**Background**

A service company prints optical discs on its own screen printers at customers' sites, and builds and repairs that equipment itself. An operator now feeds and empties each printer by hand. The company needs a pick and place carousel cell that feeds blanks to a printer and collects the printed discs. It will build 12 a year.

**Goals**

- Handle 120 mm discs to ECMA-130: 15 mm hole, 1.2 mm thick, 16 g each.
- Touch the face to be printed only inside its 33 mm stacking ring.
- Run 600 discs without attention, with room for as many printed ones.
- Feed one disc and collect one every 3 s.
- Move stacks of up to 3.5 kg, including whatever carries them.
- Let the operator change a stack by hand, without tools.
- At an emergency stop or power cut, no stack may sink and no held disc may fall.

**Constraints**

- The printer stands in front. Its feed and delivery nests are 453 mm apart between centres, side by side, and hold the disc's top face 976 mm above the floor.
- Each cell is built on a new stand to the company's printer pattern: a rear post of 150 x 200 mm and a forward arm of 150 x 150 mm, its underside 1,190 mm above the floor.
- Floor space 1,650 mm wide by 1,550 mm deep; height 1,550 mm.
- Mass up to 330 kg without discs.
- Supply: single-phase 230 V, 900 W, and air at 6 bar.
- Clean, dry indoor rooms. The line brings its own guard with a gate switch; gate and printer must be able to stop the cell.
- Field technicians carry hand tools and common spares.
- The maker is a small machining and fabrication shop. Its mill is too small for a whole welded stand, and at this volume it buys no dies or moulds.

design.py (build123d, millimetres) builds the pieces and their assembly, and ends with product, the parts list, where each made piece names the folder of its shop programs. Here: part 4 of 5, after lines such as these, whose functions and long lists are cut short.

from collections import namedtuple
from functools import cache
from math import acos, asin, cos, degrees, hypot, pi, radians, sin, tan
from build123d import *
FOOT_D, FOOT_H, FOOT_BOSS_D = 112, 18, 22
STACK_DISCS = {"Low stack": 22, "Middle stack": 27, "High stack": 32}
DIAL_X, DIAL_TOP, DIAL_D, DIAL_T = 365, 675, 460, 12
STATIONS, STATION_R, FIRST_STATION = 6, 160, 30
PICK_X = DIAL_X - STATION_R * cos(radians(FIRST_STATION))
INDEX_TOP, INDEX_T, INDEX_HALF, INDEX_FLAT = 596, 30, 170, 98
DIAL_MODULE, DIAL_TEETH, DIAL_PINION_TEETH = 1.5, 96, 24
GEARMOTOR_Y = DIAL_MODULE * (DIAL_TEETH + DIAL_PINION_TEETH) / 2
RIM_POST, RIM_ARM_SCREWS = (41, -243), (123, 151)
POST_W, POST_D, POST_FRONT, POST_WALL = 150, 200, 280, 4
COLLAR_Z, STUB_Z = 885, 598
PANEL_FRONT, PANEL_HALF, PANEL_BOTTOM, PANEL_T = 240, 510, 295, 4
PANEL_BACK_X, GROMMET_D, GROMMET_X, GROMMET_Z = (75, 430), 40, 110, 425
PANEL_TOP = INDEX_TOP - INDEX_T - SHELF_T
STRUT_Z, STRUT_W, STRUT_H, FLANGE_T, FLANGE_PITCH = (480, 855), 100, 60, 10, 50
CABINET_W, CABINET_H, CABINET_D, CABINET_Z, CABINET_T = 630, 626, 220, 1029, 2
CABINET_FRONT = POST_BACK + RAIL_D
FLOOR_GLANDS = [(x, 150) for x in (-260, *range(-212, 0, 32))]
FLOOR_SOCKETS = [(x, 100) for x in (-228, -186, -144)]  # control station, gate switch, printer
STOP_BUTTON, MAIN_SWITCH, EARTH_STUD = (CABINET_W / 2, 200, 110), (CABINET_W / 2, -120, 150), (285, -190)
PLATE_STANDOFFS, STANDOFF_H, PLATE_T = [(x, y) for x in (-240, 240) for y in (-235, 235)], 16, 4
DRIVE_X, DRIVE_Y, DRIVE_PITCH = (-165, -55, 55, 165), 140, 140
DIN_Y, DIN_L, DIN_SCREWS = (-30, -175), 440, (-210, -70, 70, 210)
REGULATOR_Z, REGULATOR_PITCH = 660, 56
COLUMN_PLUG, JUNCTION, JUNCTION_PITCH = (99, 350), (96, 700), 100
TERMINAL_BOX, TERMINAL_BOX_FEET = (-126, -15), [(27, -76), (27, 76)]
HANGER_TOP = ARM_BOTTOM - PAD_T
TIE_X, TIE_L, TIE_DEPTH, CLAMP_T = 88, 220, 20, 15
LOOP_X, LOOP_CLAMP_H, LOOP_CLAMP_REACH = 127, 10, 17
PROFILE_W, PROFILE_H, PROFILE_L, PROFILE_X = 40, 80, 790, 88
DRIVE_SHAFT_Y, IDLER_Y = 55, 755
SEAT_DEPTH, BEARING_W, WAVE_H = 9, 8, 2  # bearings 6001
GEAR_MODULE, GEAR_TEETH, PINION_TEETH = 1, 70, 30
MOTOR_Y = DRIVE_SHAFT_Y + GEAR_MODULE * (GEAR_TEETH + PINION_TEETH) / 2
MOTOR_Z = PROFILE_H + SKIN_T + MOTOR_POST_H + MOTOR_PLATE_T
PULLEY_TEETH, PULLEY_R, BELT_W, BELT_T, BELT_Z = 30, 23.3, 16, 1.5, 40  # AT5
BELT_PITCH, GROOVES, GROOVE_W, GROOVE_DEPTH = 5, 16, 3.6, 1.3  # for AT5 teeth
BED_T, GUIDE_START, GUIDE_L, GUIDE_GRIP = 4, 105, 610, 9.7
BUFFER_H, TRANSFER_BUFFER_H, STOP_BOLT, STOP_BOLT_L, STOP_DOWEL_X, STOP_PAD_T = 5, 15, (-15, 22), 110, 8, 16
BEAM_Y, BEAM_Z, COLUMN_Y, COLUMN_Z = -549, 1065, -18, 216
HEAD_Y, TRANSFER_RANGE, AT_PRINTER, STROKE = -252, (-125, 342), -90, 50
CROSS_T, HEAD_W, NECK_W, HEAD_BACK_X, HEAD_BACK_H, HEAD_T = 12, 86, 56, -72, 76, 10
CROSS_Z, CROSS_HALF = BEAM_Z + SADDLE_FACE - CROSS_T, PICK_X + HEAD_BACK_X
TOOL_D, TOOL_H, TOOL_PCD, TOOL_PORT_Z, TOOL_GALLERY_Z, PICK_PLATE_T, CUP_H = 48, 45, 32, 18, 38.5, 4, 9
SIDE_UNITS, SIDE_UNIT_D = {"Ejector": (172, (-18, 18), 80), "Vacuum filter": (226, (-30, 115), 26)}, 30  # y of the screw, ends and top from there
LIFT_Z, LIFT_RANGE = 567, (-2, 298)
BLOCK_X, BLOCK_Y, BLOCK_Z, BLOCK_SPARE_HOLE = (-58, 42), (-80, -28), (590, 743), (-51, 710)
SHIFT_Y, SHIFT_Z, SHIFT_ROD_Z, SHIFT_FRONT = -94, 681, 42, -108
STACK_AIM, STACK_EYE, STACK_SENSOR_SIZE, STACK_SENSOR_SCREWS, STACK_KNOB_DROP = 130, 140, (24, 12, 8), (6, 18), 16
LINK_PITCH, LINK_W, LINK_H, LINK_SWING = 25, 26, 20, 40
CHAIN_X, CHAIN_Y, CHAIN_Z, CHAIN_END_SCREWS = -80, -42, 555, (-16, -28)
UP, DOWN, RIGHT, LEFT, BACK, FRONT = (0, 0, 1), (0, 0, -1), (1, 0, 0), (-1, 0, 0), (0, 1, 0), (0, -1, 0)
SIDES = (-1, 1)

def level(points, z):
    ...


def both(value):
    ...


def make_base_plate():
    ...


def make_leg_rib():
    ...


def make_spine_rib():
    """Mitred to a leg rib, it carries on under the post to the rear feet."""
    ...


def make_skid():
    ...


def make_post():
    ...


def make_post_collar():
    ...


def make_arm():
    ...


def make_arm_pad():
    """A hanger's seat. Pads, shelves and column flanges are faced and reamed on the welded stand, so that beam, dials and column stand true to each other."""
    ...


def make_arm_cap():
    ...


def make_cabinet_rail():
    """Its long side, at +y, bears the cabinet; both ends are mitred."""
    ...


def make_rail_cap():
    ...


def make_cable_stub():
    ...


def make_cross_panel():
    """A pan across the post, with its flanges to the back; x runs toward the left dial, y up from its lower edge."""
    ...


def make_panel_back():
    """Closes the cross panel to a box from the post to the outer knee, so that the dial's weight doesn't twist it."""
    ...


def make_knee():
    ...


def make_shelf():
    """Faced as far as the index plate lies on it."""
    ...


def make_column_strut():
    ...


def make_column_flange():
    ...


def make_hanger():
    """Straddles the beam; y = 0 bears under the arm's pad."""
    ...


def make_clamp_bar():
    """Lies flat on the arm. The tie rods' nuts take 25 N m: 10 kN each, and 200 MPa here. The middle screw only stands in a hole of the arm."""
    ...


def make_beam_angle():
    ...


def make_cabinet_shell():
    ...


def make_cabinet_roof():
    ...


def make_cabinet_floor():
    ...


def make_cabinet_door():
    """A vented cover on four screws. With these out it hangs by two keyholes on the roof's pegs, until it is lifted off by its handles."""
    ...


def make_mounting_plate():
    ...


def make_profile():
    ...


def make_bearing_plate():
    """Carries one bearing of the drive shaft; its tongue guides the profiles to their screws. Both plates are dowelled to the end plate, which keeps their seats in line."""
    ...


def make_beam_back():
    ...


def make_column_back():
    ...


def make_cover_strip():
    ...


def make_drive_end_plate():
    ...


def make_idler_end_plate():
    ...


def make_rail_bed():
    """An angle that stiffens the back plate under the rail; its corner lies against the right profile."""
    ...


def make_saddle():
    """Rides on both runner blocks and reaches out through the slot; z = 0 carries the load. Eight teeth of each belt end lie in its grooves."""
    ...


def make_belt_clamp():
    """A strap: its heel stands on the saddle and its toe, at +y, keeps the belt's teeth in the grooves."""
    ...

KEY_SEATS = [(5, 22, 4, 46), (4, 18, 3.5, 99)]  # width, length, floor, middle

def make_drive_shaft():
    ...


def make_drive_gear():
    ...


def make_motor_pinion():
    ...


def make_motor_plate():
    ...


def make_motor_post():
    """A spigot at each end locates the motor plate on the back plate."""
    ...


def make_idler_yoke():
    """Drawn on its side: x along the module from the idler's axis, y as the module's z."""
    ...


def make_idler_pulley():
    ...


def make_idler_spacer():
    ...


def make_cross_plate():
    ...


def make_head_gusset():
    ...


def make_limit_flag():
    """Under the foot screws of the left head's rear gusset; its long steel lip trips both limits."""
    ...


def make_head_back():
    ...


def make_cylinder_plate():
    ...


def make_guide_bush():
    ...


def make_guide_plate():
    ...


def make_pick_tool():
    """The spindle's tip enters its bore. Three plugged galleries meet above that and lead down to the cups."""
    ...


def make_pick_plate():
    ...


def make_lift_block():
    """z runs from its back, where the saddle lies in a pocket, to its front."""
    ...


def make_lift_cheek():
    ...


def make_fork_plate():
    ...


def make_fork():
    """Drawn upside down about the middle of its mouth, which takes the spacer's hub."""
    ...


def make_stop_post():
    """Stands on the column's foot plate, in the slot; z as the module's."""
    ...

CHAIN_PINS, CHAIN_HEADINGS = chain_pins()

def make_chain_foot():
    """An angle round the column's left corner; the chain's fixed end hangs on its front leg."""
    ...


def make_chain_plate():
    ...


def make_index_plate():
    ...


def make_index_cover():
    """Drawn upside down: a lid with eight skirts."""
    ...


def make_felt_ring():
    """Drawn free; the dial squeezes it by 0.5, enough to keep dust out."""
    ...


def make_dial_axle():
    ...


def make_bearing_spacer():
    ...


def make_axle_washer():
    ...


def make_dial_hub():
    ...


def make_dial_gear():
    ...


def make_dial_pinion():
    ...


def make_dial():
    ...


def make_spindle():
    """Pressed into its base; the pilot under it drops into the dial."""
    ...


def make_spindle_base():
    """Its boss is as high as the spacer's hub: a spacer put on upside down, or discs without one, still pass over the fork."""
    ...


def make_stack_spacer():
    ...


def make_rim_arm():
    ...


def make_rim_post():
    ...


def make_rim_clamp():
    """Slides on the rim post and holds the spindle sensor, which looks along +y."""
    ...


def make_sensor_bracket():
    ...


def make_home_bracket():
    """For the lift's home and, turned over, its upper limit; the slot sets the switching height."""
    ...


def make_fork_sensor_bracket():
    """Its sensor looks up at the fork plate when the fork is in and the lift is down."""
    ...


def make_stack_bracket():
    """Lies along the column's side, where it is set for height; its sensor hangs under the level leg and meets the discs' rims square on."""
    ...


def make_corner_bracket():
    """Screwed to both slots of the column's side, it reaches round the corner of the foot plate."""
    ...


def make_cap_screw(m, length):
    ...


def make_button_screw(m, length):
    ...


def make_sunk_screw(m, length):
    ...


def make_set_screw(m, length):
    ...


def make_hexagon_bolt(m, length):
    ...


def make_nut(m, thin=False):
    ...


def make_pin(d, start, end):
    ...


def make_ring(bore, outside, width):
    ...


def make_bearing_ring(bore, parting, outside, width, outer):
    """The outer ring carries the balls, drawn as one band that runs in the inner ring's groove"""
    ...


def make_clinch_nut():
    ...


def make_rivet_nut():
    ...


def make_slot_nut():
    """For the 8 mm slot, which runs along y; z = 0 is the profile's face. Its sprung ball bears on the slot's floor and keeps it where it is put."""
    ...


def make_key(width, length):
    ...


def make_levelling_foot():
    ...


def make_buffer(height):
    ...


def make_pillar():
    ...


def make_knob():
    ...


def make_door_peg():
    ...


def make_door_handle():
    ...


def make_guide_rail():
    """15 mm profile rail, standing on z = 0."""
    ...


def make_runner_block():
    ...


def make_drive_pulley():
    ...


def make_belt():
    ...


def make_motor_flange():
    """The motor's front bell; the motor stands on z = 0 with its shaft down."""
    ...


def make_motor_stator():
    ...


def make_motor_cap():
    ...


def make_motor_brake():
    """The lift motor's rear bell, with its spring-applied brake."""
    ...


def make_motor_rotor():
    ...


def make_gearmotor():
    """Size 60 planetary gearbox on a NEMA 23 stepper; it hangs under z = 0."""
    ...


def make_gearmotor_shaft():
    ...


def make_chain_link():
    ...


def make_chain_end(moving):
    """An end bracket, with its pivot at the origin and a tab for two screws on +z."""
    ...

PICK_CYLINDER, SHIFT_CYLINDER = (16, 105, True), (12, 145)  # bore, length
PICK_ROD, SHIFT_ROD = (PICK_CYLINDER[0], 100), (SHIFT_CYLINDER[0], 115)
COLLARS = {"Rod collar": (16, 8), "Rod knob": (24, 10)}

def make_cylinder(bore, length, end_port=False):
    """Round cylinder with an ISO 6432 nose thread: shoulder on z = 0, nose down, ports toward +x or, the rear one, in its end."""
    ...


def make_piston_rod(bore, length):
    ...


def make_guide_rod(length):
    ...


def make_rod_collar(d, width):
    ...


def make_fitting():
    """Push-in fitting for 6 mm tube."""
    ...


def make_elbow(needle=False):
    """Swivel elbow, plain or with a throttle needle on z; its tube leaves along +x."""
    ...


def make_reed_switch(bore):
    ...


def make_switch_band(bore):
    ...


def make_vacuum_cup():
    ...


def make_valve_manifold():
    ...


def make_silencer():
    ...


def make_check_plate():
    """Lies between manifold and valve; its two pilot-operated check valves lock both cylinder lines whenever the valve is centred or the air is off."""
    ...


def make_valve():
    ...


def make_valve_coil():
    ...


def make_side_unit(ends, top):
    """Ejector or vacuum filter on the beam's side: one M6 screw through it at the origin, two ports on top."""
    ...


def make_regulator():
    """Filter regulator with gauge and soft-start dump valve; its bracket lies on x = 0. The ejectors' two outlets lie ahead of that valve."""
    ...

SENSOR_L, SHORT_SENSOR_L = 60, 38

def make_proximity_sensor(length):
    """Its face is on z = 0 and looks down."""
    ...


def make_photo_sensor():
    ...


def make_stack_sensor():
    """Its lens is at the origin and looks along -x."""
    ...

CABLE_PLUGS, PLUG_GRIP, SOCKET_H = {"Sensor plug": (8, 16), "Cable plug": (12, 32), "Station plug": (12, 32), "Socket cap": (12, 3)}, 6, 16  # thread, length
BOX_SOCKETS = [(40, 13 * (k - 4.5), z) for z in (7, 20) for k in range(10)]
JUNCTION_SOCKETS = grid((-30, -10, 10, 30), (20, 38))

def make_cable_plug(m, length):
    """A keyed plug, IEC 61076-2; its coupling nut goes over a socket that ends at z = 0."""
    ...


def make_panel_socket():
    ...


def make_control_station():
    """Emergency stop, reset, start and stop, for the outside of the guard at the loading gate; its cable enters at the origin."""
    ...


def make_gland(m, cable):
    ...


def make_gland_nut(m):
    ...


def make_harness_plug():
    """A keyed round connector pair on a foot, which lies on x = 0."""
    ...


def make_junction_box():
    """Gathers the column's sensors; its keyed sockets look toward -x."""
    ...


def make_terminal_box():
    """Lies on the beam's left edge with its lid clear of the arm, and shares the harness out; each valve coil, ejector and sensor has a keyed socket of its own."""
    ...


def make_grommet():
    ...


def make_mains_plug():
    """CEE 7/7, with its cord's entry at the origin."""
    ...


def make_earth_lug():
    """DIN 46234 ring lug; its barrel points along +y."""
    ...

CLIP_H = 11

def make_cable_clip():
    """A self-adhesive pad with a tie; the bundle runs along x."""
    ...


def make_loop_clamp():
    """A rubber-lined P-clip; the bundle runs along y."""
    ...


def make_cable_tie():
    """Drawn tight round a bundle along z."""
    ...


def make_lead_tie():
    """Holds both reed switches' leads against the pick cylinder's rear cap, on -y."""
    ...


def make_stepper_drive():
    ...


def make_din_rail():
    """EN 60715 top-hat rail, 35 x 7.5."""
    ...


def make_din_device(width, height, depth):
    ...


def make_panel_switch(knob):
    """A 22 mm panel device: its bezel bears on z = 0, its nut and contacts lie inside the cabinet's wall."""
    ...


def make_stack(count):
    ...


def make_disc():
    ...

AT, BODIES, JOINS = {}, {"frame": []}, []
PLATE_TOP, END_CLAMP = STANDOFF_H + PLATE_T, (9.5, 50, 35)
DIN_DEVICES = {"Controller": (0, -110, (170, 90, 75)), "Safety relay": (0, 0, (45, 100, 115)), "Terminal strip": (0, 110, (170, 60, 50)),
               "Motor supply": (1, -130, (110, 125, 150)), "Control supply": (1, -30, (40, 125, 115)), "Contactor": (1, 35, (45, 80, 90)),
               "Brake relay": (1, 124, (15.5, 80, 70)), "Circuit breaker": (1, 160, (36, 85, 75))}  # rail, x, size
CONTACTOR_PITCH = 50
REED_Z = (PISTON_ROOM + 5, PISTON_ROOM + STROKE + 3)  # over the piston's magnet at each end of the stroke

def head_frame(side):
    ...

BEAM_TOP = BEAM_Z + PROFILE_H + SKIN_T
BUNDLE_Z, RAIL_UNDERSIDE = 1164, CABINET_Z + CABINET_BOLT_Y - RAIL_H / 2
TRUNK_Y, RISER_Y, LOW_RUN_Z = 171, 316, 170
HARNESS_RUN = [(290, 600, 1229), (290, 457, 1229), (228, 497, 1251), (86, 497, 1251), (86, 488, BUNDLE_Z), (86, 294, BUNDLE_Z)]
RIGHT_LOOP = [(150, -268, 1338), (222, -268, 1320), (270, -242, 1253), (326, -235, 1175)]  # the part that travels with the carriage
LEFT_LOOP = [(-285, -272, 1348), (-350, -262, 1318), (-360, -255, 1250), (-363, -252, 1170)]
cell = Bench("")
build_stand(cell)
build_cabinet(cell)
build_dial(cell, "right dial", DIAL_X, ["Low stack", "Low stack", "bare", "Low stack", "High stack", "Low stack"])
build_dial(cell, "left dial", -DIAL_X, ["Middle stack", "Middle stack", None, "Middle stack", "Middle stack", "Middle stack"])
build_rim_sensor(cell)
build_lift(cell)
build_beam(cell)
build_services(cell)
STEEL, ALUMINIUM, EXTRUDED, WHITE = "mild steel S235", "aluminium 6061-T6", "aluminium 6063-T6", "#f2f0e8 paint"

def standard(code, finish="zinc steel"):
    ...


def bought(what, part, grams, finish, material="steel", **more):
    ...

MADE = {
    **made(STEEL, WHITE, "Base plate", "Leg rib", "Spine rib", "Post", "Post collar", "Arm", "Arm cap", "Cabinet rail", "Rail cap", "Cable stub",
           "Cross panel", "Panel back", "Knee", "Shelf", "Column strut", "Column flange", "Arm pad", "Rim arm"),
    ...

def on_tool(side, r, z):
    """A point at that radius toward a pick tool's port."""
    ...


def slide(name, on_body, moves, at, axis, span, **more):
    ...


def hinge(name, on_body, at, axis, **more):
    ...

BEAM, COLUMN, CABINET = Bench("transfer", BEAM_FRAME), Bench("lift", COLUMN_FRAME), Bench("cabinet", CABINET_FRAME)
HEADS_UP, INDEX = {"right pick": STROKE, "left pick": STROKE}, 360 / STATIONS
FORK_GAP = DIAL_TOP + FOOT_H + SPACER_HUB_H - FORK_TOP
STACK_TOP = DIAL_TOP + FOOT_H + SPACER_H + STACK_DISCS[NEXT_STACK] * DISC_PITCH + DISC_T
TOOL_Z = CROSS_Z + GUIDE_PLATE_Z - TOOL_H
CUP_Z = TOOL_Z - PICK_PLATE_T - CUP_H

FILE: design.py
PICK_LIFT = CUP_Z - STACK_TOP + FORK_GAP

JOINTS = [
    slide("transfer", "frame", "transfer carriage", BEAM.point(0, HEAD_Y - BEAM_Y, PROFILE_H - BED_T - 9), BACK, TRANSFER_RANGE, after=HEADS_UP),
    slide("right pick", "transfer carriage", "right head", (PICK_X, HEAD_Y, CROSS_Z + HEAD_BACK_H), UP, (0, STROKE)),
    slide("left pick", "transfer carriage", "left head", (-PICK_X, HEAD_Y, CROSS_Z + HEAD_BACK_H), UP, (0, STROKE)),
    slide("lift", "frame", "lift carriage", COLUMN.point(0, LIFT_Z - COLUMN_Z, PROFILE_H - BED_T - 9), UP, LIFT_RANGE, after={"right dial": -INDEX, "fork shift": STROKE}),
    slide("fork shift", "lift carriage", "fork", (BLOCK_X[1], SHIFT_Y, SHIFT_Z), RIGHT, (0, STROKE)),
    *[hinge(name + part, "frame", (x, y, INDEX_TOP + 30), UP) for name, x in (("right dial", DIAL_X), ("left dial", -DIAL_X)) for part, y in (("", 0), (" pinion", GEARMOTOR_Y))],
    slide("stack", "right dial", "stack", (DIAL_X, -STATION_R, DIAL_TOP + FOOT_H), UP, (0, LIFT_RANGE[1] - FORK_GAP), comes_out=True, lifts_off=True),
    *[hinge(f"{module.name} {part}", "frame", module.point(0, y, z), module.way(UP))
      for module in (COLUMN, BEAM) for part, y, z in (("shaft", DRIVE_SHAFT_Y, BELT_Z), ("idler", IDLER_Y, BELT_Z), ("rotor", MOTOR_Y, MOTOR_Z))],
    *[hinge(f"chain link {k + 1}", f"chain link {k}" if k else "frame", (CHAIN_X, *pin), RIGHT, range=[heading - before + a for a in both(LINK_SWING)], limp=True)
      for k, (pin, heading, before) in enumerate(zip(CHAIN_PINS, CHAIN_HEADINGS, [0, *CHAIN_HEADINGS]))],
]

COUPLES = [
    *[couple for k, name in enumerate(("lift", "transfer"), 1) for couple in (
        {"follows": f"{name} shaft", "drive": name, "ratio": -360 / (BELT_PITCH * PULLEY_TEETH), "between": [f"Drive pulley-{k}", f"Belt clamp-{k}"], "belt": f"Belt-{k}"},
        {"follows": f"{name} idler", "drive": f"{name} shaft", "between": [f"Idler pulley-{k}", f"Drive pulley-{k}"], "belt": f"Belt-{k}"},
        {"follows": f"{name} rotor", "drive": f"{name} shaft", "ratio": -GEAR_TEETH / PINION_TEETH, "between": [f"Motor pinion-{k}", f"Drive gear-{k}"]})],
    *[{"follows": f"{name} pinion", "drive": name, "ratio": -DIAL_TEETH / DIAL_PINION_TEETH, "between": [f"Dial pinion-{k}", f"Dial gear-{k}"]}
      for k, name in enumerate(("right dial", "left dial"), 1)],
]


# ---------------------------------------------------------------- cables and tubes

Corner = namedtuple("Corner", "body at free")
BODY_OF = {copy: body for body, copies in BODIES.items() for copy in copies}
BLACK, GREY, RED, BLUE, EARTH = "black plastic", "#8a8c92 plastic", "#b8281e plastic", "#24459c plastic", "#7fa821 plastic"
TUBE_D, POWER_D, CONTROL_D, CORE_4_D, WIRE_D, LEAD_D = 6, 7, 6, 4.5, 4, 2.5


def held(body, *points, free=False):
    return [Corner(body, Vector(*point), free) for point in points]


def tied(*points, free=False):
    return held("frame", *points, free=free)


def port(piece, copy, at, way=UP, lead=22):
    """Where a line leaves that copy, and its first corner."""
    place = AT[piece][copy - 1]
    return held(BODY_OF[f"{piece}-{copy}"], *[(place * Pos(Vector(at) + Vector(way) * out)).position for out in (0, lead)])


def fitting(copy, lead=22):
    return port("Fitting", copy, (0, 0, 9), UP, lead + 7)


def throttle(copy, lead=22, piece="Flow control"):
    return port(piece, copy, (11, 0, 8), RIGHT, lead + 7)


def proximity(copy, lead=16):
    return port("Proximity sensor", copy, (0, 0, SENSOR_L), UP, lead)


def plug(piece, copy, lead):
    return port(piece, copy, (0, 0, CABLE_PLUGS[piece][1]), UP, lead)


def strand(bundle, angle, r):
    """One line of a bundle, at that angle and distance from its middle."""
    line, aside = [], None
    for before, corner, after in zip(bundle[:1] + bundle, bundle, bundle[1:] + bundle[-1:]):
        legs = [leg.normalized() for leg in (corner.at - before.at, after.at - corner.at) if leg.length]
        along = (legs[0] + legs[-1]).normalized()
        if aside is None:
            aside = Plane(origin=(0, 0, 0), z_dir=along).x_dir.rotate(Axis((0, 0, 0), along), angle) * r
        mitred = aside - legs[0] * (aside.dot(along) / legs[0].dot(along))
        aside = mitred - legs[-1] * mitred.dot(legs[-1])
        line.append(corner._replace(at=corner.at + mitred))
    return line


def cable(d, finish, start, *runs, radius=None):
    """From one port along the runs to the port given last; corners are rounded to four diameters, free ones as wide as they go."""
    route = start + [corner for run in runs[:-1] for corner in run] + runs[-1][::-1]
    legs = [b.at - a.at for a, b in zip(route, route[1:])]
    cuts = [0] + [min(a.length, b.length) / 2 if corner.free else (radius or 4 * d) * tan(radians(a.get_angle(b)) / 2) for corner, a, b in zip(route[1:], legs, legs[1:])] + [0]
    room = [min(1, leg.length / max(a + b, 1)) for leg, a, b in zip(legs, cuts, cuts[1:])]
    cuts = [cut * min(room[max(k - 1, 0):k + 1]) for k, cut in enumerate(cuts)]
    through = []
    for k, leg in enumerate(legs):
        way = leg.normalized()
        for corner, at in ((route[k], route[k].at + way * cuts[k]), (route[k + 1], route[k + 1].at - way * cuts[k + 1])):
            if not through or (at - Vector(*through[-1][1])).length > 1:
                through.append([corner.body, [round(v, 2) for v in at], [round(v, 4) for v in way]])
    return {"d": d, "finish": finish, "through": through}


def inside(*points):
    return tied(*[CABINET.point(*point) for point in points])


def front_terminal(device, dx, height, dy=0):
    rail, x, size = DIN_DEVICES[device]
    return inside(*[(x + dx, DIN_Y[rail] + dy, z) for z in (PLATE_TOP + size[2], height)])


def edge_terminal(device, dx, channel, z):
    """On the device's upper or lower face, which looks at the wire channel at that y."""
    rail, x, size = DIN_DEVICES[device]
    return inside(*[(x + dx, y, z) for y in (DIN_Y[rail] + size[1] / 2 * (1 if channel > DIN_Y[rail] else -1), channel)])


def drive_terminal(k, dy, height):
    return inside(*[(DRIVE_X[k] + 12, DRIVE_Y + dy, z) for z in (PLATE_TOP + 109, height)])


def floor_gland(k, below, above=765):
    x, y = FLOOR_GLANDS[k]
    return tied(*[(x, CABINET_FRONT + CABINET_T + y, z) for z in (above, below)])


def cabinet_wiring():
    def lug(copy):
        return port("Earth lug", copy, (0, 18, 2.8), BACK)

    def contact(switch, dy, lead):
        x, y, z = switch
        return inside((x - 45, y + dy, z), (x - 45 - lead, y + dy, z))

    def socket(k):
        x, y = FLOOR_SOCKETS[k]
        return inside((-x, 8 - CABINET_H / 2, CABINET_T + y), (-x, -270, CABINET_T + y), (-x, -215, 128))

    middle, lower, second = -97, -262, CONTACTOR_PITCH
    cord = port("Mains plug", 1, (0, 0, 0), DOWN, 68) + floor_gland(0, 650, 750)[::-1]  # 3 m long
    return [
        cable(8, BLACK, cord, contact(MAIN_SWITCH, -4, 42)),
        cable(WIRE_D, EARTH, cord, inside((EARTH_STUD[0], -250, 110)), lug(1), radius=32),  # the cord's earth core
        cable(WIRE_D, EARTH, lug(2), inside((EARTH_STUD[0], middle, 30)), edge_terminal("Terminal strip", 75, middle, 30)),
        cable(WIRE_D, EARTH, lug(3), inside((EARTH_STUD[0], 60, 190), (EARTH_STUD[0], 60, 40)), edge_terminal("Terminal strip", 75, 34, 40)),
        cable(WIRE_D, EARTH, edge_terminal("Terminal strip", 68, middle + 8, 27), edge_terminal("Motor supply", -30, middle + 8, 27)),
        cable(WIRE_D, EARTH, edge_terminal("Terminal strip", 61, middle, 27), edge_terminal("Control supply", 15, middle, 27)),
        cable(POWER_D, BLACK, contact(MAIN_SWITCH, 4, 60), front_terminal("Circuit breaker", 0, 150)),
        cable(POWER_D, BLACK, edge_terminal("Circuit breaker", -9, lower, 52), edge_terminal("Control supply", 0, lower, 52)),
        cable(POWER_D, BLACK, edge_terminal("Circuit breaker", 9, lower, 40), edge_terminal("Contactor", second, lower, 40)),
        cable(POWER_D, BLACK, edge_terminal("Contactor", second + 8, middle, 80), edge_terminal("Contactor", -8, middle, 80)),
        cable(POWER_D, BLACK, edge_terminal("Contactor", 0, lower, 40), edge_terminal("Motor supply", 30, lower, 40)),
        *[cable(CORE_4_D, finish, edge_terminal("Motor supply", 30 - 10 * k, middle + 8 * k + 8, 52), edge_terminal("Terminal strip", 30 - 10 * k, middle + 8 * k + 8, 52))
          for k, finish in enumerate((RED, BLUE))],  # 48 V and its return
        cable(WIRE_D, BLUE, edge_terminal("Control supply", -12, middle, 45), edge_terminal("Controller", 20, middle, 45)),
        cable(WIRE_D, BLUE, edge_terminal("Control supply", -14, middle, 60), edge_terminal("Safety relay", -16, middle, 60)),
        cable(WIRE_D, BLUE, edge_terminal("Control supply", 8, middle, 32), edge_terminal("Terminal strip", -70, middle, 32)),
        *[cable(WIRE_D, BLUE, edge_terminal("Safety relay", 5, middle, z), edge_terminal("Contactor", dx, middle, z)) for dx, z in ((0, 60), (second, 66))],  # coils and mirror contacts
        cable(WIRE_D, BLUE, edge_terminal("Safety relay", 5, middle, 38), edge_terminal("Terminal strip", -62, middle, 38)),
        cable(WIRE_D, BLUE, edge_terminal("Safety relay", 15, middle, 45), edge_terminal("Brake relay", 0, middle, 45)),
        cable(WIRE_D, GREY, edge_terminal("Controller", 70, middle, 71), edge_terminal("Brake relay", 0, middle, 71)),
        cable(9, GREY, front_terminal("Controller", 50, 148, -12), front_terminal("Terminal strip", 40, 148, -12)),
        cable(WIRE_D, BLUE, contact(STOP_BUTTON, 0, 40), inside((230, 42, 50)), edge_terminal("Terminal strip", 60, 42, 50)),
        *[cable(CONTROL_D, GREY, socket(k), front_terminal("Terminal strip", 78 - 10 * k, 128, -14)) for k in range(len(FLOOR_SOCKETS))],
        cable(CONTROL_D, BLUE, edge_terminal("Terminal strip", -30, 46, 50), edge_terminal("Safety relay", 0, 46, 54)),  # both stop channels, reset and state
        *[cable(CONTROL_D, RED, front_terminal("Terminal strip", 12 * k - 20, 163, 14), drive_terminal(k, 0, 163)) for k in range(4)],
        *[cable(WIRE_D, GREY, front_terminal("Controller", 30 * k - 60, 172, 14), drive_terminal(k, 35, 172)) for k in range(4)],
    ]


def lower_wiring():
    """Out through the cabinet's floor, and round the left of the post to the lift motor, the dials and the dump valve."""
    def to_dial(gland, side, dx, dz):
        z, inner = GROMMET_Z + dz, (PANEL_FRONT + PANEL_T + POST_FRONT) / 2
        return floor_gland(gland, z) + tied(*level([(dx - GROMMET_X, 520), (dx - GROMMET_X, inner), (side * DIAL_X + dx, inner), (side * DIAL_X + dx, 195)], z))

    def from_strip(k):
        height = 142 + 5 * k
        return front_terminal("Terminal strip", -26 - 7 * k, height, -14) + inside((84 - 7 * k, -200, height))

    def under_shelf(x):
        return tied((x, 165, PANEL_TOP - 4), (x, 10, PANEL_TOP - 4))

    rim_x, beside = DIAL_X + RIM_POST[0], -POST_W / 2 - CLIP_H
    to_lift = floor_gland(3, LOW_RUN_Z) + tied((beside, 520, LOW_RUN_Z), (beside, 200, LOW_RUN_Z), (40, 150, 230)), port("Harness plug", 1, (37, -95, 0), FRONT, 85)
    return [
        cable(POWER_D, BLACK, drive_terminal(1, -35, 152), inside((148, -150, 152)), *to_lift),
        cable(WIRE_D, BLUE, front_terminal("Brake relay", 0, 152), *to_lift, radius=4 * POWER_D),  # the brake's two cores of that cable
        cable(POWER_D, BLACK, port("Harness plug", 1, (37, 15, 0), BACK, 26), tied((COLUMN_PLUG[0], 160, 391)), port("Motor stator", 1, (-54, 0, 64), LEFT, 28)),
        *[cable(POWER_D, BLACK, drive_terminal(drive, -35, 152), inside((x, -150, 152), (x, -215, 152)), to_dial(gland, side, 4 * side, 5),
                plug("Cable plug", drive - 1, 18))
          for drive, x, gland, side in ((2, 170, 2, 1), (3, 190, 1, -1))],
        *[cable(WIRE_D, GREY, from_strip(gland), to_dial(gland, side, 3 * side, -2), under_shelf(side * DIAL_X - 42), plug("Sensor plug", copy, 24))
          for gland, side, copy in ((4, -1, 2), (5, 1, 1))],
        cable(WIRE_D, GREY, from_strip(6), to_dial(6, 1, 0, -7), under_shelf(DIAL_X - 48),
              tied((rim_x - 19, -70, 550), (rim_x - 19, -205, 550), (rim_x - 9, -243, 585), (rim_x - 9, -243, 655), (DIAL_X + 28, -296, 672)),
              plug("Sensor plug", 3, 18)),
        cable(POWER_D, BLACK, plug("Station plug", 1, 60), port("Control station", 1, (0, 0, 0), FRONT, 82)),  # 5 m long
        cable(WIRE_D, GREY, from_strip(7), floor_gland(7, REGULATOR_Z - 12), tied((-102, 540, REGULATOR_Z - 12)), port("Regulator", 1, (-27, 22, -12), BACK, 60)),
    ]


HARNESS = tied(*HARNESS_RUN)
TRUNK = [strand(tied((55, TRUNK_Y, 1025), *[(STRUT_W / 2 + CLIP_H, TRUNK_Y, z) for z in (930, 820)]), angle, 4) for angle in (0, 120, 240)]
HARNESS_X, HARNESS_Z, UNDER_HANGER = 110, 1194, BEAM_TOP + 3.5


def box_entry(k, x):
    """Out of that socket in the terminal box's inner side, as far as that x."""
    at = Vector(BOX_SOCKETS[k]) + Vector(10, 0, 0)
    return port("Terminal box", 1, at, RIGHT, x - TERMINAL_BOX[0] - at.X)


def from_box(lane, y):
    """Flat along the beam and under the hanger, as far as that y."""
    x, way = 3.5 * lane - 64, 1 if y > TERMINAL_BOX[1] else -1
    k = 9 - lane if way > 0 else lane if lane < 5 else lane + 5
    return box_entry(k, x) + tied((x, TERMINAL_BOX[1] + 100 * way, UNDER_HANGER), (x, y, UNDER_HANGER))


def beam_wiring():
    lines = [strand(HARNESS, angle, 4.1) for angle in (90, 210, 330)]
    return [
        cable(POWER_D, GREY, drive_terminal(0, -35, 152), inside((-290, 130, 152), (-290, 200, 110)), lines[0],
              tied((88, 240, BUNDLE_Z + 6), (HARNESS_X, 150, HARNESS_Z + 7), (HARNESS_X, -30, HARNESS_Z + 7)), port("Harness plug", 2, (37, 15, 0), BACK)),
        cable(POWER_D, BLACK, port("Harness plug", 2, (37, -95, 0), FRONT, 25), tied((70, -231, 1240), (0, -214, 1234), (-96, -214, 1200), (-96, -330, 1200), (-80, -400, 1240)),
              port("Motor stator", 2, (-54, 0, 64), LEFT)),
        cable(POWER_D, GREY, edge_terminal("Terminal strip", -70, 34, 34), inside((-275, 34, 34), (-283, 140, 110), (-286, 198, 110)), lines[1],
              tied((88, 240, BUNDLE_Z), (HARNESS_X - 6, 150, HARNESS_Z), (HARNESS_X - 6, 88, HARNESS_Z)), box_entry(19, 100)),
        cable(POWER_D, GREY, edge_terminal("Terminal strip", -55, 34, 44), inside((-298, 34, 44), (-298, 140, 110), (-296, 198, 110)), lines[2],
              tied((84, 266, 1160), (20, 262, 1100), (18, 258, 1045)), TRUNK[0], port("Junction box", 1, (0, JUNCTION_PITCH / 2 - 8, 30), BACK, 20)),
        *[cable(LEAD_D, BLACK, from_box(first + k, -205), tied((side * (44 + 3 * k), -205, 1236 + 3 * k), (side * (44 + 3 * k), -230, 1236 + 3 * k)),
                port("Valve coil", 5 - 2 * k + (side < 0), (14, 0, 52), UP, 13 + 3 * k))
          for side, first in ((-1, 2), (1, 5)) for k in range(3)],
        cable(LEAD_D, GREY, from_box(1, -165), tied((-86, -210, 1153), (-86, -316, 1153), (42, -316, 1153), (95, -352, 1156)), proximity(5, 28)),
        cable(LEAD_D, GREY, from_box(0, -165), tied((-95, -200, 1153), (-95, -291, 1153)), proximity(6, 32)),
        cable(LEAD_D, GREY, from_box(0, 132), proximity(7, 38)),
        *[cable(WIRE_D, BLACK, from_box(lane, 148), tied((x, 148, UNDER_HANGER), (x, 148, 1040)), port("Ejector", copy, (SIDE_UNIT_D / 2, 12, -7), DOWN, 38))
          for lane, copy, x in ((1, 1, -140), (4, 2, 122))],
        *[cable(LEAD_D, GREY, from_box(lane, 240), tied((side * 100, 250, UNDER_HANGER)), port("Vacuum filter", copy, (15, 100, 26), UP, 40))
          for lane, copy, side in ((2, 1, -1), (3, 2, 1))],
    ]


def air_supply():
    x = -POST_W / 2 - CLIP_H
    risers = [strand(tied((x, RISER_Y, 735), (x, RISER_Y, 820), (x - 8, RISER_Y, COLLAR_Z), (x, RISER_Y, 960), (x, RISER_Y, 1080)), angle, 3.6) for angle in (0, 120, 240)]
    return [
        cable(TUBE_D, GREY, fitting(14, 26), risers[0], tied((x, RISER_Y, 1178), (x, 264, 1178), (70, 264, 1178), (HARNESS_X + 3, 160, HARNESS_Z), (HARNESS_X + 3, -205, HARNESS_Z)),
              fitting(9, 24)),
        cable(TUBE_D, BLACK, fitting(15, 26), risers[1], tied((x - 6, RISER_Y, 1185), (x - 6, 257, 1185), (110, 257, 1185)), fitting(6, 32)),
        cable(TUBE_D, BLACK, fitting(16, 26), risers[2], tied((x - 14, RISER_Y, 1207)), fitting(2, 26)),
        *[cable(TUBE_D, BLACK, fitting(ejector, 30), tied((side * 150, 215, 1211)), fitting(ejector + 2, 30)) for side, ejector in zip(SIDES, (1, 5))],
    ]


def head_lines(side, valve_tubes, vacuum, loop):
    """Three tubes and three leads, clamped on the front hanger at the middle of the travel, and in one free loop from there."""
    def hanging(body, *points):
        return held(body, *[(head_frame(side) * Pos(point)).position for point in points], free=True)

    def lead(n):
        return box_entry(13 + n + 3 * (side > 0), 0) + tied((0, -95, 1168))

    k, head = (1, "right head") if side > 0 else (2, "left head")
    root = tied((side * 60, -95, 1168), *[(side * LOOP_X, y, HANGER_TOP + LOOP_CLAMP_H) for y in (-95, -165)])
    lines = [strand(root + loop, angle, r) for angle, r in ((0, 3.6), (120, 3.6), (240, 3.6), (60, 5.8), (180, 5.2), (300, 5.2))]
    tubes = [start + tied((x, -199, UNDER_HANGER), (x, -95, UNDER_HANGER)) for start, x in valve_tubes]
    return [
        cable(TUBE_D, BLACK, tubes[0], lines[0][:-2], throttle(2 + 2 * k, 36)),
        cable(TUBE_D, BLACK, tubes[1], lines[1], hanging("transfer carriage", (90, 42, 104)), throttle(1 + 2 * k, 24)),
        cable(TUBE_D, BLACK, fitting(vacuum, 72), tied((side * 134, 150, 1199)), lines[2][1:], hanging(head, (122, 22, 60)),
              held(head, *[on_tool(side, r, TOOL_Z + TOOL_PORT_Z) for r in (32, 98)], free=True)),
        cable(WIRE_D, BLACK, lead(0), lines[3], hanging(head, (128, -20, 90)), hanging(head, (33, -30, 40), (95, -30, 40))),
        *[cable(LEAD_D, BLACK, lead(n + 1), lines[4 + n][:-2], port("Lead tie", k, (2.5 * n - 1.25, -10.75, 40), DOWN, 46),
                port("Pick reed switch", 2 * k - 1 + n, (3, 12, -7), RIGHT, 12)) for n in range(len(REED_Z))],
    ]


def head_wiring():
    right = tied((LOOP_X, -262, 1198), (LOOP_X, -294, 1280), free=True)
    right += held("transfer carriage", *RIGHT_LOOP, free=True)
    left = tied((-LOOP_X, -226, 1202), (-130, -250, 1266), (-185, -275, 1332), free=True)
    left += held("transfer carriage", *LEFT_LOOP, free=True)
    return (head_lines(1, [(throttle(4, 24, "Elbow"), 14), (throttle(3, 24, "Elbow"), -4)], 8, right)
            + head_lines(-1, [(fitting(copy, 30) + tied((x, -199, 1232)), x) for copy, x in ((10, -24), (11, -14))], 4, left))


def column_wiring():
    def socket(k, lead=14):
        return port("Junction box", 1, (-19, *JUNCTION_SOCKETS[k]), LEFT, lead)

    def stack_sensor(copy):
        return port("Stack sensor", copy, (STACK_SENSOR_SIZE[0], 0, 0), RIGHT, 12)

    def round_the_back(lane, z):
        return tied((129, 130 + lane, z), (-112 - lane, 130 + lane, z))

    def chain(x, z):
        links = [port("Chain link", k + 1, (x, 0, z), BACK)[0]._replace(free=True) for k in range(len(CHAIN_HEADINGS))]
        return port("Chain fixed end", 1, (x, -80, z))[:1] + links + port("Chain moving end", 1, (-x, 8, z))[:1]

    return [
        *[cable(TUBE_D, BLACK, throttle(copy, 15, "Elbow"), tied((dx, -204, 1214), *level([(dx, -204), (dx, -120), (30 + lane, 60), (30 + lane, 272)], UNDER_HANGER)),
                tied((6 + lane, 268, 1040)), TRUNK[copy], tied((58 + lane, 165, 780 - lane), (-116 - lane, 100, 695), (-116 - lane, -38, 690)),
                chain(x, 0), held("lift carriage", *bends), throttle(copy, lead))
          for dx, lane, x, bends, copy, lead in ((-33, 0, 5.3, [(-75, -112, 660)], 1, 30), (33, 7, -5.3, [(-85.3, -101, 637)], 2, 8))],
        *[cable(LEAD_D, RED, socket(4 + n), round_the_back(3 * n, 690), tied((-112 - 3 * n, -32, 675)), chain(0, -5 + 4 * n), held("lift carriage", (-78, -118, 668 + 3 * n)),
                port("Shift reed switch", n + 1, (0, 12.5, 7), BACK, 11)) for n in (0, 1)],
        cable(LEAD_D, RED, socket(3), round_the_back(6, 680), tied((-118, 40, 625), (-135, -30, 604)), proximity(3)),
        cable(LEAD_D, RED, socket(7), round_the_back(3, 740), tied((-112, 66, 800), (-112, 66, 975), (-135, -30, 985)), proximity(4)),
        cable(LEAD_D, RED, socket(2), tied((120, 70, 760), (112, 66, 800), (112, 70, 950)), stack_sensor(1)),
        cable(LEAD_D, RED, socket(6), round_the_back(0, 730), tied((-112, 70, 790), (-112, 70, 913)), stack_sensor(2)),
        cable(LEAD_D, RED, socket(1), round_the_back(9, 670), tied((-113, 90, 713)), stack_sensor(3)),
        cable(LEAD_D, RED, socket(0), tied((120, 70, 620), (112, 40, 555), (112, -15, 555)), port("Short sensor", 2, (0, 0, SHORT_SENSOR_L), UP, 14)),
    ]


# 230 V, 10 A, 2 x 1.5 mm2: plug, cord, main switch, breaker C10; then the control supply and, through two contactors in series, the motor supply.
#   Earth, 2.5 mm2: cord to the cabinet's stud, stud to the terminal strip, and from there to each supply and the door.
# 48 V, 20 A: motor supply to the terminal strip by two cores of 4 mm2; a 6.3 A fuse and 2 x 1 mm2 for each of four drives of 7 A peak. Motor cables are 7 x 0.5 mm2.
#   Drive 1: transfer motor (4.2 A), by the harness and the plug on the arm.
#   Drive 2: lift motor (4.2 A), by the plug on the column.
#   Drives 3 and 4: right and left dial gearmotor (2.8 A), through the cross panel to a plug on each.
# 24 V, 5 A, in pairs: control supply to controller, safety relay and, by two 2 A fuses, outputs and sensors. The controller steps the drives, and reaches the rest by the terminal strip.
#   Lift brake (0.5 A): a delayed contact of the safety relay, the brake relay (output), and two cores of the lift motor's cable.
#   Beam harness and terminal box: six valve coils, and a supply and a blow-off valve in each of two ejectors (outputs, 0.1 A each); home and two limits of the transfer,
#   two vacuum sensors, two disc sensors and four reed switches (inputs).
#   Column harness and junction box: lift home and upper limit, fork in, two reed switches, top of the right stack, left spacer there and left stack full (inputs).
#   Own cables: both dial homes and the right spindle sensor (inputs), and the dump valve.
#   Sockets in the cabinet's floor: control station (two stop channels, reset; start and stop as inputs), gate switch (two channels),
#   printer (two stop channels; nest ready as input, heads clear as output).
# Stop circuit, two channels, in series on the terminal strip: the cabinet's stop button, the control station's, the guard's gate switch and the printer's stop; an empty socket leaves it open.
#   At once the safety relay cuts the valve coils and the dump valve, so the check plates lock each cylinder where it stands, and the controller brakes the motors.
#   After 0.3 s it drops both contactors and the lift's brake. Only the reset button arms it again, and only if both contactors' mirror contacts have closed; motion then waits for start.
# Gears, belts, dials and heads run open, so the cell works only inside the line's guard, which brings the gate switch
# The right dial turns only with the lift at home and the fork out, and the lift leaves home only with the fork in.
# Air, 6 bar: regulator to both ejectors, which keep their discs through a stop, and by the soft-start dump valve to the manifold;
#   valves through their check plates to the three cylinders and out by two silencers; ejectors through their filters to the pick tools.
CABLES = cabinet_wiring() + lower_wiring() + beam_wiring() + air_supply() + head_wiring() + column_wiring()

if __name__ == "__main__":
    assembly = Compound(children=[
        *[at * make_base_plate() for at in AT["Base plate"]],  # Base plate
        *[at * make_leg_rib() for at in AT["Leg rib"]],  # Leg rib
        *[at * make_spine_rib() for at in AT["Spine rib"]],  # Spine rib
        *[at * make_post() for at in AT["Post"]],  # Post
        *[at * make_post_collar() for at in AT["Post collar"]],  # Post collar
        *[at * make_arm() for at in AT["Arm"]],  # Arm
        *[at * make_arm_cap() for at in AT["Arm cap"]],  # Arm cap
        *[at * make_arm_pad() for at in AT["Arm pad"]],  # Arm pad
        *[at * make_cabinet_rail() for at in AT["Cabinet rail"]],  # Cabinet rail
        *[at * make_rail_cap() for at in AT["Rail cap"]],  # Rail cap
        *[at * make_cable_stub() for at in AT["Cable stub"]],  # Cable stub
        *[at * make_cross_panel() for at in AT["Cross panel"]],  # Cross panel
        *[at * make_panel_back() for at in AT["Panel back"]],  # Panel back
        *[at * make_knee() for at in AT["Knee"]],  # Knee
        *[at * make_shelf() for at in AT["Shelf"]],  # Shelf
        *[at * make_column_strut() for at in AT["Column strut"]],  # Column strut
        *[at * make_column_flange() for at in AT["Column flange"]],  # Column flange
        *[at * make_clamp_bar() for at in AT["Clamp bar"]],  # Clamp bar
        *[at * make_rim_arm() for at in AT["Rim arm"]],  # Rim arm
        *[at * make_skid() for at in AT["Skid"]],  # Skid
        *[at * make_cabinet_shell() for at in AT["Cabinet shell"]],  # Cabinet shell
        *[at * make_cabinet_roof() for at in AT["Cabinet roof"]],  # Cabinet roof
        *[at * make_cabinet_floor() for at in AT["Cabinet floor"]],  # Cabinet floor
        *[at * make_cabinet_door() for at in AT["Cabinet door"]],  # Cabinet door
        *[at * make_index_cover() for at in AT["Index cover"]],  # Index cover
        *[at * make_limit_flag() for at in AT["Limit flag"]],  # Limit flag
        *[at * make_mounting_plate() for at in AT["Mounting plate"]],  # Mounting plate
        *[at * make_hanger() for at in AT["Hanger"]],  # Hanger
        *[at * make_beam_back() for at in AT["Beam back"]],  # Beam back
        *[at * make_column_back() for at in AT["Column back"]],  # Column back
        *[at * make_cover_strip() for at in AT["Cover strip"]],  # Cover strip
        *[at * make_rim_clamp() for at in AT["Rim clamp"]],  # Rim clamp
        *[at * make_beam_angle() for at in AT["Beam angle"]],  # Beam angle
        *[at * make_profile() for at in AT["Profile"]],  # Profile
        *[at * make_chain_foot() for at in AT["Chain foot"]],  # Chain foot
        *[at * make_sensor_bracket() for at in AT["Sensor bracket"]],  # Sensor bracket
        *[at * make_fork_sensor_bracket() for at in AT["Fork sensor bracket"]],  # Fork sensor bracket
        *[at * make_stack_bracket() for at in AT["Stack bracket"]],  # Stack bracket
        *[at * make_corner_bracket() for at in AT["Corner bracket"]],  # Corner bracket
        *[at * make_rail_bed() for at in AT["Rail bed"]],  # Rail bed
        *[at * make_bearing_plate() for at in AT["Bearing plate"]],  # Bearing plate
        *[at * make_drive_end_plate() for at in AT["Drive end plate"]],  # Drive end plate
        *[at * make_idler_end_plate() for at in AT["Idler end plate"]],  # Idler end plate
        *[at * make_saddle() for at in AT["Saddle"]],  # Saddle
        *[at * make_belt_clamp() for at in AT["Belt clamp"]],  # Belt clamp
        *[at * make_motor_plate() for at in AT["Motor plate"]],  # Motor plate
        *[at * make_motor_post() for at in AT["Motor post"]],  # Motor post
        *[at * make_idler_yoke() for at in AT["Idler yoke"]],  # Idler yoke
        *[at * make_idler_pulley() for at in AT["Idler pulley"]],  # Idler pulley
        *[at * make_cross_plate() for at in AT["Cross plate"]],  # Cross plate
        *[at * make_head_gusset() for at in AT["Head gusset"]],  # Head gusset
        *[at * make_head_back() for at in AT["Head back"]],  # Head back
        *[at * make_cylinder_plate() for at in AT["Cylinder plate"]],  # Cylinder plate
        *[at * make_guide_plate() for at in AT["Guide plate"]],  # Guide plate
        *[at * make_pick_tool() for at in AT["Pick tool"]],  # Pick tool
        *[at * make_pick_plate() for at in AT["Pick plate"]],  # Pick plate
        *[at * make_lift_block() for at in AT["Lift block"]],  # Lift block
        *[at * make_lift_cheek() for at in AT["Lift cheek"]],  # Lift cheek
        *[at * make_fork_plate() for at in AT["Fork plate"]],  # Fork plate
        *[at * make_stop_post() for at in AT["Stop post"]],  # Stop post
        *[at * make_chain_plate() for at in AT["Chain plate"]],  # Chain plate
        *[at * make_dial_hub() for at in AT["Dial hub"]],  # Dial hub
        *[at * make_dial() for at in AT["Dial"]],  # Dial

        *[at * make_spindle_base() for at in AT["Spindle base"]],  # Spindle base
        *[at * make_home_bracket() for at in AT["Home bracket"]],  # Home bracket
        *[at * make_index_plate() for at in AT["Index plate"]],  # Index plate
        *[at * make_drive_shaft() for at in AT["Drive shaft"]],  # Drive shaft
        *[at * make_dial_axle() for at in AT["Dial axle"]],  # Dial axle
        *[at * make_dial_gear() for at in AT["Dial gear"]],  # Dial gear
        *[at * make_idler_spacer() for at in AT["Idler spacer"]],  # Idler spacer
        *[at * make_bearing_spacer() for at in AT["Bearing spacer"]],  # Bearing spacer
        *[at * make_axle_washer() for at in AT["Axle washer"]],  # Axle washer
        *[at * make_motor_pinion() for at in AT["Motor pinion"]],  # Motor pinion
        *[at * make_dial_pinion() for at in AT["Dial pinion"]],  # Dial pinion
        *[at * make_drive_gear() for at in AT["Drive gear"]],  # Drive gear
        *[at * make_spindle() for at in AT["Spindle"]],  # Spindle
        *[at * make_rim_post() for at in AT["Rim post"]],  # Rim post
        *[at * make_fork() for at in AT["Fork"]],  # Fork
        *[at * make_guide_bush() for at in AT["Guide bush"]],  # Guide bush
        *[at * make_stack_spacer() for at in AT["Stack spacer"]],  # Stack spacer
        *[at * make_felt_ring() for at in AT["Felt ring"]],  # Felt ring
        *[at * make_cap_screw(6, 25) for at in AT["Belt tension screw"]],  # Belt tension screw
        *[at * make_cap_screw(6, 35) for at in AT["Flag screw"]],  # Flag screw
        *[at * make_set_screw(4, 4) for at in AT["Gallery plug"]],  # Gallery plug
        *[at * make_set_screw(12, 50) for at in AT["Locating screw"]],  # Locating screw
        *[at * make_hexagon_bolt(10, STOP_BOLT_L) for at in AT["Stop bolt"]],  # Stop bolt
        *[at * make_nut(10) for at in AT["Nut M10"]],  # Nut M10
        *[at * make_nut(16) for at in AT["Nut M16"]],  # Nut M16
        *[at * make_nut(12) for at in AT["Nut M12"]],  # Nut M12
        *[at * make_ring(13, 24, 2.5) for at in AT["Washer M12"]],  # Washer M12
        *[at * make_ring(22.5, 27.5, WAVE_H) for at in AT["Wave washer"]],  # Wave washer
        *[at * make_nut(6, True) for at in AT["Thin nut M6"]],  # Thin nut M6
        *[at * make_nut(8, True) for at in AT["Sensor nut"]],  # Sensor nut
        *[at * make_pin(12, -TIE_L, 0) for at in AT["Tie rod"]],  # Tie rod
        *[at * make_pin(12, 0, 60) for at in AT["Idler axle"]],  # Idler axle
        *[at * make_pin(4, 0, 16) for at in AT["Dowel 4x16"]],  # Dowel 4x16
        *[at * make_pin(6, 0, 16) for at in AT["Dowel 6x16"]],  # Dowel 6x16
        *[at * make_pin(6, 0, 20) for at in AT["Dowel 6x20"]],  # Dowel 6x20
        *[at * make_pin(8, 0, 20) for at in AT["Dowel 8x20"]],  # Dowel 8x20
        *[at * make_clinch_nut() for at in AT["Clinch nut"]],  # Clinch nut
        *[at * make_ring(5, 7.1, STANDOFF_H) for at in AT["Standoff"]],  # Standoff
        *[at * make_bearing_ring(12, 17.1, 28, BEARING_W, False) for at in AT["Bearing 6001 inner"]],  # Bearing 6001 inner
        *[at * make_bearing_ring(12, 17.1, 28, BEARING_W, True) for at in AT["Bearing 6001 outer"]],  # Bearing 6001 outer
        *[at * make_ring(25, 32, 12) for at in AT["Bearing 6005 inner"]],  # Bearing 6005 inner
        *[at * make_ring(32.1, 47, 12) for at in AT["Bearing 6005 outer"]],  # Bearing 6005 outer
        *[at * make_slot_nut() for at in AT["Slot nut"]],  # Slot nut
        *[at * make_key(*KEY_SEATS[0][:2]) for at in AT["Pulley key"]],  # Pulley key
        *[at * make_key(*KEY_SEATS[1][:2]) for at in AT["Gear key"]],  # Gear key
        *[at * make_levelling_foot() for at in AT["Levelling foot"]],  # Levelling foot
        *[at * make_buffer(BUFFER_H) for at in AT["Buffer"]],  # Buffer
        *[at * make_buffer(TRANSFER_BUFFER_H) for at in AT["Transfer buffer"]],  # Transfer buffer
        *[at * make_door_peg() for at in AT["Door peg"]],  # Door peg
        *[at * make_door_handle() for at in AT["Door handle"]],  # Door handle
        *[at * make_pillar() for at in AT["Pillar"]],  # Pillar
        *[at * make_knob() for at in AT["Knob"]],  # Knob
        *[at * make_guide_rail() for at in AT["Guide rail"]],  # Guide rail
        *[at * make_runner_block() for at in AT["Runner block"]],  # Runner block
        *[at * make_drive_pulley() for at in AT["Drive pulley"]],  # Drive pulley
        *[at * make_belt() for at in AT["Belt"]],  # Belt
        *[at * make_motor_flange() for at in AT["Motor flange"]],  # Motor flange
        *[at * make_motor_stator() for at in AT["Motor stator"]],  # Motor stator
        *[at * make_motor_cap() for at in AT["Motor cap"]],  # Motor cap
        *[at * make_motor_rotor() for at in AT["Motor rotor"]],  # Motor rotor
        *[at * make_motor_brake() for at in AT["Motor brake"]],  # Motor brake
        *[at * make_gearmotor() for at in AT["Gearmotor"]],  # Gearmotor
        *[at * make_gearmotor_shaft() for at in AT["Gearmotor shaft"]],  # Gearmotor shaft
        *[at * make_chain_link() for at in AT["Chain link"]],  # Chain link
        *[at * make_chain_end(False) for at in AT["Chain fixed end"]],  # Chain fixed end
        *[at * make_chain_end(True) for at in AT["Chain moving end"]],  # Chain moving end
        *[at * make_cylinder(*PICK_CYLINDER) for at in AT["Pick cylinder"]],  # Pick cylinder
        *[at * make_piston_rod(*PICK_ROD) for at in AT["Pick piston rod"]],  # Pick piston rod
        *[at * make_reed_switch(PICK_CYLINDER[0]) for at in AT["Pick reed switch"]],  # Pick reed switch
        *[at * make_switch_band(PICK_CYLINDER[0]) for at in AT["Pick switch band"]],  # Pick switch band
        *[at * make_cylinder(*SHIFT_CYLINDER) for at in AT["Shift cylinder"]],  # Shift cylinder
        *[at * make_piston_rod(*SHIFT_ROD) for at in AT["Shift piston rod"]],  # Shift piston rod
        *[at * make_reed_switch(SHIFT_CYLINDER[0]) for at in AT["Shift reed switch"]],  # Shift reed switch
        *[at * make_switch_band(SHIFT_CYLINDER[0]) for at in AT["Shift switch band"]],  # Shift switch band
        *[at * make_guide_rod(110) for at in AT["Guide rod"]],  # Guide rod
        *[at * make_guide_rod(170) for at in AT["Long guide rod"]],  # Long guide rod
        *[at * make_rod_collar(*COLLARS["Rod collar"]) for at in AT["Rod collar"]],  # Rod collar
        *[at * make_rod_collar(*COLLARS["Rod knob"]) for at in AT["Rod knob"]],  # Rod knob
        *[at * make_fitting() for at in AT["Fitting"]],  # Fitting
        *[at * make_elbow() for at in AT["Elbow"]],  # Elbow
        *[at * make_elbow(True) for at in AT["Flow control"]],  # Flow control
        *[at * make_vacuum_cup() for at in AT["Vacuum cup"]],  # Vacuum cup
        *[at * make_valve_manifold() for at in AT["Valve manifold"]],  # Valve manifold
        *[at * make_check_plate() for at in AT["Check plate"]],  # Check plate
        *[at * make_valve() for at in AT["Valve"]],  # Valve
        *[at * make_valve_coil() for at in AT["Valve coil"]],  # Valve coil
        *[at * make_side_unit(*SIDE_UNITS["Ejector"][1:]) for at in AT["Ejector"]],  # Ejector
        *[at * make_side_unit(*SIDE_UNITS["Vacuum filter"][1:]) for at in AT["Vacuum filter"]],  # Vacuum filter
        *[at * make_regulator() for at in AT["Regulator"]],  # Regulator
        *[at * make_proximity_sensor(SENSOR_L) for at in AT["Proximity sensor"]],  # Proximity sensor
        *[at * make_proximity_sensor(SHORT_SENSOR_L) for at in AT["Short sensor"]],  # Short sensor
        *[at * make_junction_box() for at in AT["Junction box"]],  # Junction box
        *[at * make_terminal_box() for at in AT["Terminal box"]],  # Terminal box
        *[at * make_mains_plug() for at in AT["Mains plug"]],  # Mains plug
        *[at * make_button_screw(6, 16) for at in AT["Earth stud"]],  # Earth stud
        *[at * make_ring(6.4, 11, 0.7) for at in AT["Lock washer"]],  # Lock washer
        *[at * make_earth_lug() for at in AT["Earth lug"]],  # Earth lug
        *[at * make_rivet_nut() for at in AT["Rivet nut"]],  # Rivet nut
        *[at * make_ring(8.4, 15, 0.8) for at in AT["Bonding washer"]],  # Bonding washer
        *[at * make_grommet() for at in AT["Grommet"]],  # Grommet
        *[at * make_silencer() for at in AT["Silencer"]],  # Silencer
        *[at * make_din_device(*END_CLAMP) for at in AT["End clamp"]],  # End clamp
        *[at * make_photo_sensor() for at in AT["Photo sensor"]],  # Photo sensor
        *[at * make_stack_sensor() for at in AT["Stack sensor"]],  # Stack sensor
        *[at * make_cable_plug(*CABLE_PLUGS["Sensor plug"]) for at in AT["Sensor plug"]],  # Sensor plug
        *[at * make_cable_plug(*CABLE_PLUGS["Cable plug"]) for at in AT["Cable plug"]],  # Cable plug
        *[at * make_cable_plug(*CABLE_PLUGS["Station plug"]) for at in AT["Station plug"]],  # Station plug
        *[at * make_cable_plug(*CABLE_PLUGS["Socket cap"]) for at in AT["Socket cap"]],  # Socket cap
        *[at * make_panel_socket() for at in AT["Panel socket"]],  # Panel socket
        *[at * make_control_station() for at in AT["Control station"]],  # Control station
        *[at * make_gland(25, 16) for at in AT["Harness gland"]],  # Harness gland
        *[at * make_gland_nut(25) for at in AT["Harness gland nut"]],  # Harness gland nut
        *[at * make_gland(16, 8) for at in AT["Gland"]],  # Gland
        *[at * make_gland_nut(16) for at in AT["Gland nut"]],  # Gland nut
        *[at * make_gland_nut(22) for at in AT["Switch nut"]],  # Switch nut
        *[at * make_harness_plug() for at in AT["Harness plug"]],  # Harness plug
        *[at * make_cable_clip() for at in AT["Cable clip"]],  # Cable clip
        *[at * make_loop_clamp() for at in AT["Loop clamp"]],  # Loop clamp
        *[at * make_cable_tie() for at in AT["Cable tie"]],  # Cable tie
        *[at * make_lead_tie() for at in AT["Lead tie"]],  # Lead tie
        *[at * make_stepper_drive() for at in AT["Stepper drive"]],  # Stepper drive
        *[at * make_din_rail() for at in AT["DIN rail"]],  # DIN rail
        *[at * make_din_device(*DIN_DEVICES["Controller"][2]) for at in AT["Controller"]],  # Controller
        *[at * make_din_device(*DIN_DEVICES["Safety relay"][2]) for at in AT["Safety relay"]],  # Safety relay
        *[at * make_din_device(*DIN_DEVICES["Terminal strip"][2]) for at in AT["Terminal strip"]],  # Terminal strip
        *[at * make_din_device(*DIN_DEVICES["Motor supply"][2]) for at in AT["Motor supply"]],  # Motor supply
        *[at * make_din_device(*DIN_DEVICES["Control supply"][2]) for at in AT["Control supply"]],  # Control supply
        *[at * make_din_device(*DIN_DEVICES["Contactor"][2]) for at in AT["Contactor"]],  # Contactor
        *[at * make_din_device(*DIN_DEVICES["Brake relay"][2]) for at in AT["Brake relay"]],  # Brake relay
        *[at * make_din_device(*DIN_DEVICES["Circuit breaker"][2]) for at in AT["Circuit breaker"]],  # Circuit breaker
        *[at * make_panel_switch(40) for at in AT["Stop button"]],  # Stop button
        *[at * make_panel_switch(32) for at in AT["Main switch"]],  # Main switch
        *[at * make_disc() for at in AT["Disc"]],  # Disc
        *[at * make_stack(STACK_DISCS["Low stack"]) for at in AT["Low stack"]],  # Low stack
        *[at * make_stack(STACK_DISCS["Middle stack"]) for at in AT["Middle stack"]],  # Middle stack
        *[at * make_stack(STACK_DISCS["High stack"]) for at in AT["High stack"]],  # High stack
        *[at * make_button_screw(5, 10) for at in AT["Button screw M5x10"]],  # Button screw M5x10
        *[at * make_button_screw(6, 12) for at in AT["Button screw M6x12"]],  # Button screw M6x12
        *[at * make_button_screw(6, 16) for at in AT["Button screw M6x16"]],  # Button screw M6x16
        *[at * make_button_screw(8, 25) for at in AT["Button screw M8x25"]],  # Button screw M8x25
        *[at * make_cap_screw(3, 10) for at in AT["Cap screw M3x10"]],  # Cap screw M3x10
        *[at * make_cap_screw(3, 16) for at in AT["Cap screw M3x16"]],  # Cap screw M3x16
        *[at * make_cap_screw(3, 40) for at in AT["Cap screw M3x40"]],  # Cap screw M3x40
        *[at * make_cap_screw(4, 6) for at in AT["Cap screw M4x6"]],  # Cap screw M4x6
        *[at * make_cap_screw(4, 8) for at in AT["Cap screw M4x8"]],  # Cap screw M4x8
        *[at * make_cap_screw(4, 12) for at in AT["Cap screw M4x12"]],  # Cap screw M4x12
        *[at * make_cap_screw(4, 16) for at in AT["Cap screw M4x16"]],  # Cap screw M4x16
        *[at * make_cap_screw(4, 18) for at in AT["Cap screw M4x18"]],  # Cap screw M4x18
        *[at * make_cap_screw(4, 25) for at in AT["Cap screw M4x25"]],  # Cap screw M4x25
        *[at * make_cap_screw(4, 40) for at in AT["Cap screw M4x40"]],  # Cap screw M4x40
        *[at * make_cap_screw(5, 16) for at in AT["Cap screw M5x16"]],  # Cap screw M5x16
        *[at * make_cap_screw(5, 20) for at in AT["Cap screw M5x20"]],  # Cap screw M5x20
        *[at * make_cap_screw(6, 12) for at in AT["Cap screw M6x12"]],  # Cap screw M6x12
        *[at * make_cap_screw(6, 16) for at in AT["Cap screw M6x16"]],  # Cap screw M6x16
        *[at * make_cap_screw(6, 20) for at in AT["Cap screw M6x20"]],  # Cap screw M6x20
        *[at * make_cap_screw(6, 25) for at in AT["Cap screw M6x25"]],  # Cap screw M6x25
        *[at * make_cap_screw(6, 35) for at in AT["Cap screw M6x35"]],  # Cap screw M6x35
        *[at * make_cap_screw(6, 40) for at in AT["Cap screw M6x40"]],  # Cap screw M6x40
        *[at * make_cap_screw(8, 16) for at in AT["Cap screw M8x16"]],  # Cap screw M8x16
        *[at * make_cap_screw(8, 25) for at in AT["Cap screw M8x25"]],  # Cap screw M8x25
        *[at * make_cap_screw(8, 40) for at in AT["Cap screw M8x40"]],  # Cap screw M8x40
        *[at * make_set_screw(4, 4) for at in AT["Set screw M4x4"]],  # Set screw M4x4
        *[at * make_set_screw(4, 8) for at in AT["Set screw M4x8"]],  # Set screw M4x8
        *[at * make_set_screw(5, 8) for at in AT["Set screw M5x8"]],  # Set screw M5x8
        *[at * make_set_screw(5, 10) for at in AT["Set screw M5x10"]],  # Set screw M5x10
        *[at * make_set_screw(5, 16) for at in AT["Set screw M5x16"]],  # Set screw M5x16
        *[at * make_sunk_screw(4, 12) for at in AT["Sunk screw M4x12"]],  # Sunk screw M4x12
        *[at * make_sunk_screw(6, 16) for at in AT["Sunk screw M6x16"]],  # Sunk screw M6x16
    ])

    product = {
        "name": "Twin-carousel disc loader",
        "yearly": 12,
        "pieces": {
            **{name: {**entry, "threads": globals()["make_" + entry["folder"]]().threads} for name, entry in MADE.items()},
            **{name: standard(f"{code} {name.split()[-1]}", "blackened steel") for name in AT
               for kind, code in (("Cap", "ISO4762"), ("Button", "ISO7380"), ("Sunk", "ISO10642"), ("Set", "ISO4026")) if name.startswith(kind + " screw")},
            **{name: bought(f"stack of {count} optical discs", make_stack(count), 16 * count, "#15181c plastic", "PC", prop=True) for name, count in STACK_DISCS.items()},
            "Belt tension screw": standard("ISO4762 M6x25", "blackened steel"),
            "Flag screw": standard("ISO4762 M6x35", "blackened steel"),
            "Gallery plug": standard("ISO4026 M4x4", "blackened steel"),
            "Locating screw": standard("ISO4026 M12x50"),
            "Stop bolt": standard(f"ISO4017 M10x{STOP_BOLT_L}"),
            "Nut M10": standard("ISO4032 M10", "blackened steel"),
            "Nut M16": standard("ISO4032 M16"),
            "Nut M12": standard("ISO4032 M12", WHITE),
            "Washer M12": standard("ISO7089 M12", WHITE),
            "Thin nut M6": standard("ISO4035 M6"),
            "Sensor nut": standard("ISO4035 M8x1"),
            "Tie rod": standard(f"ROD M12x{TIE_L}", WHITE),
            "Idler axle": standard("ISO2338 12x60"),
            "Dowel 4x16": standard("ISO2338 4x16"),
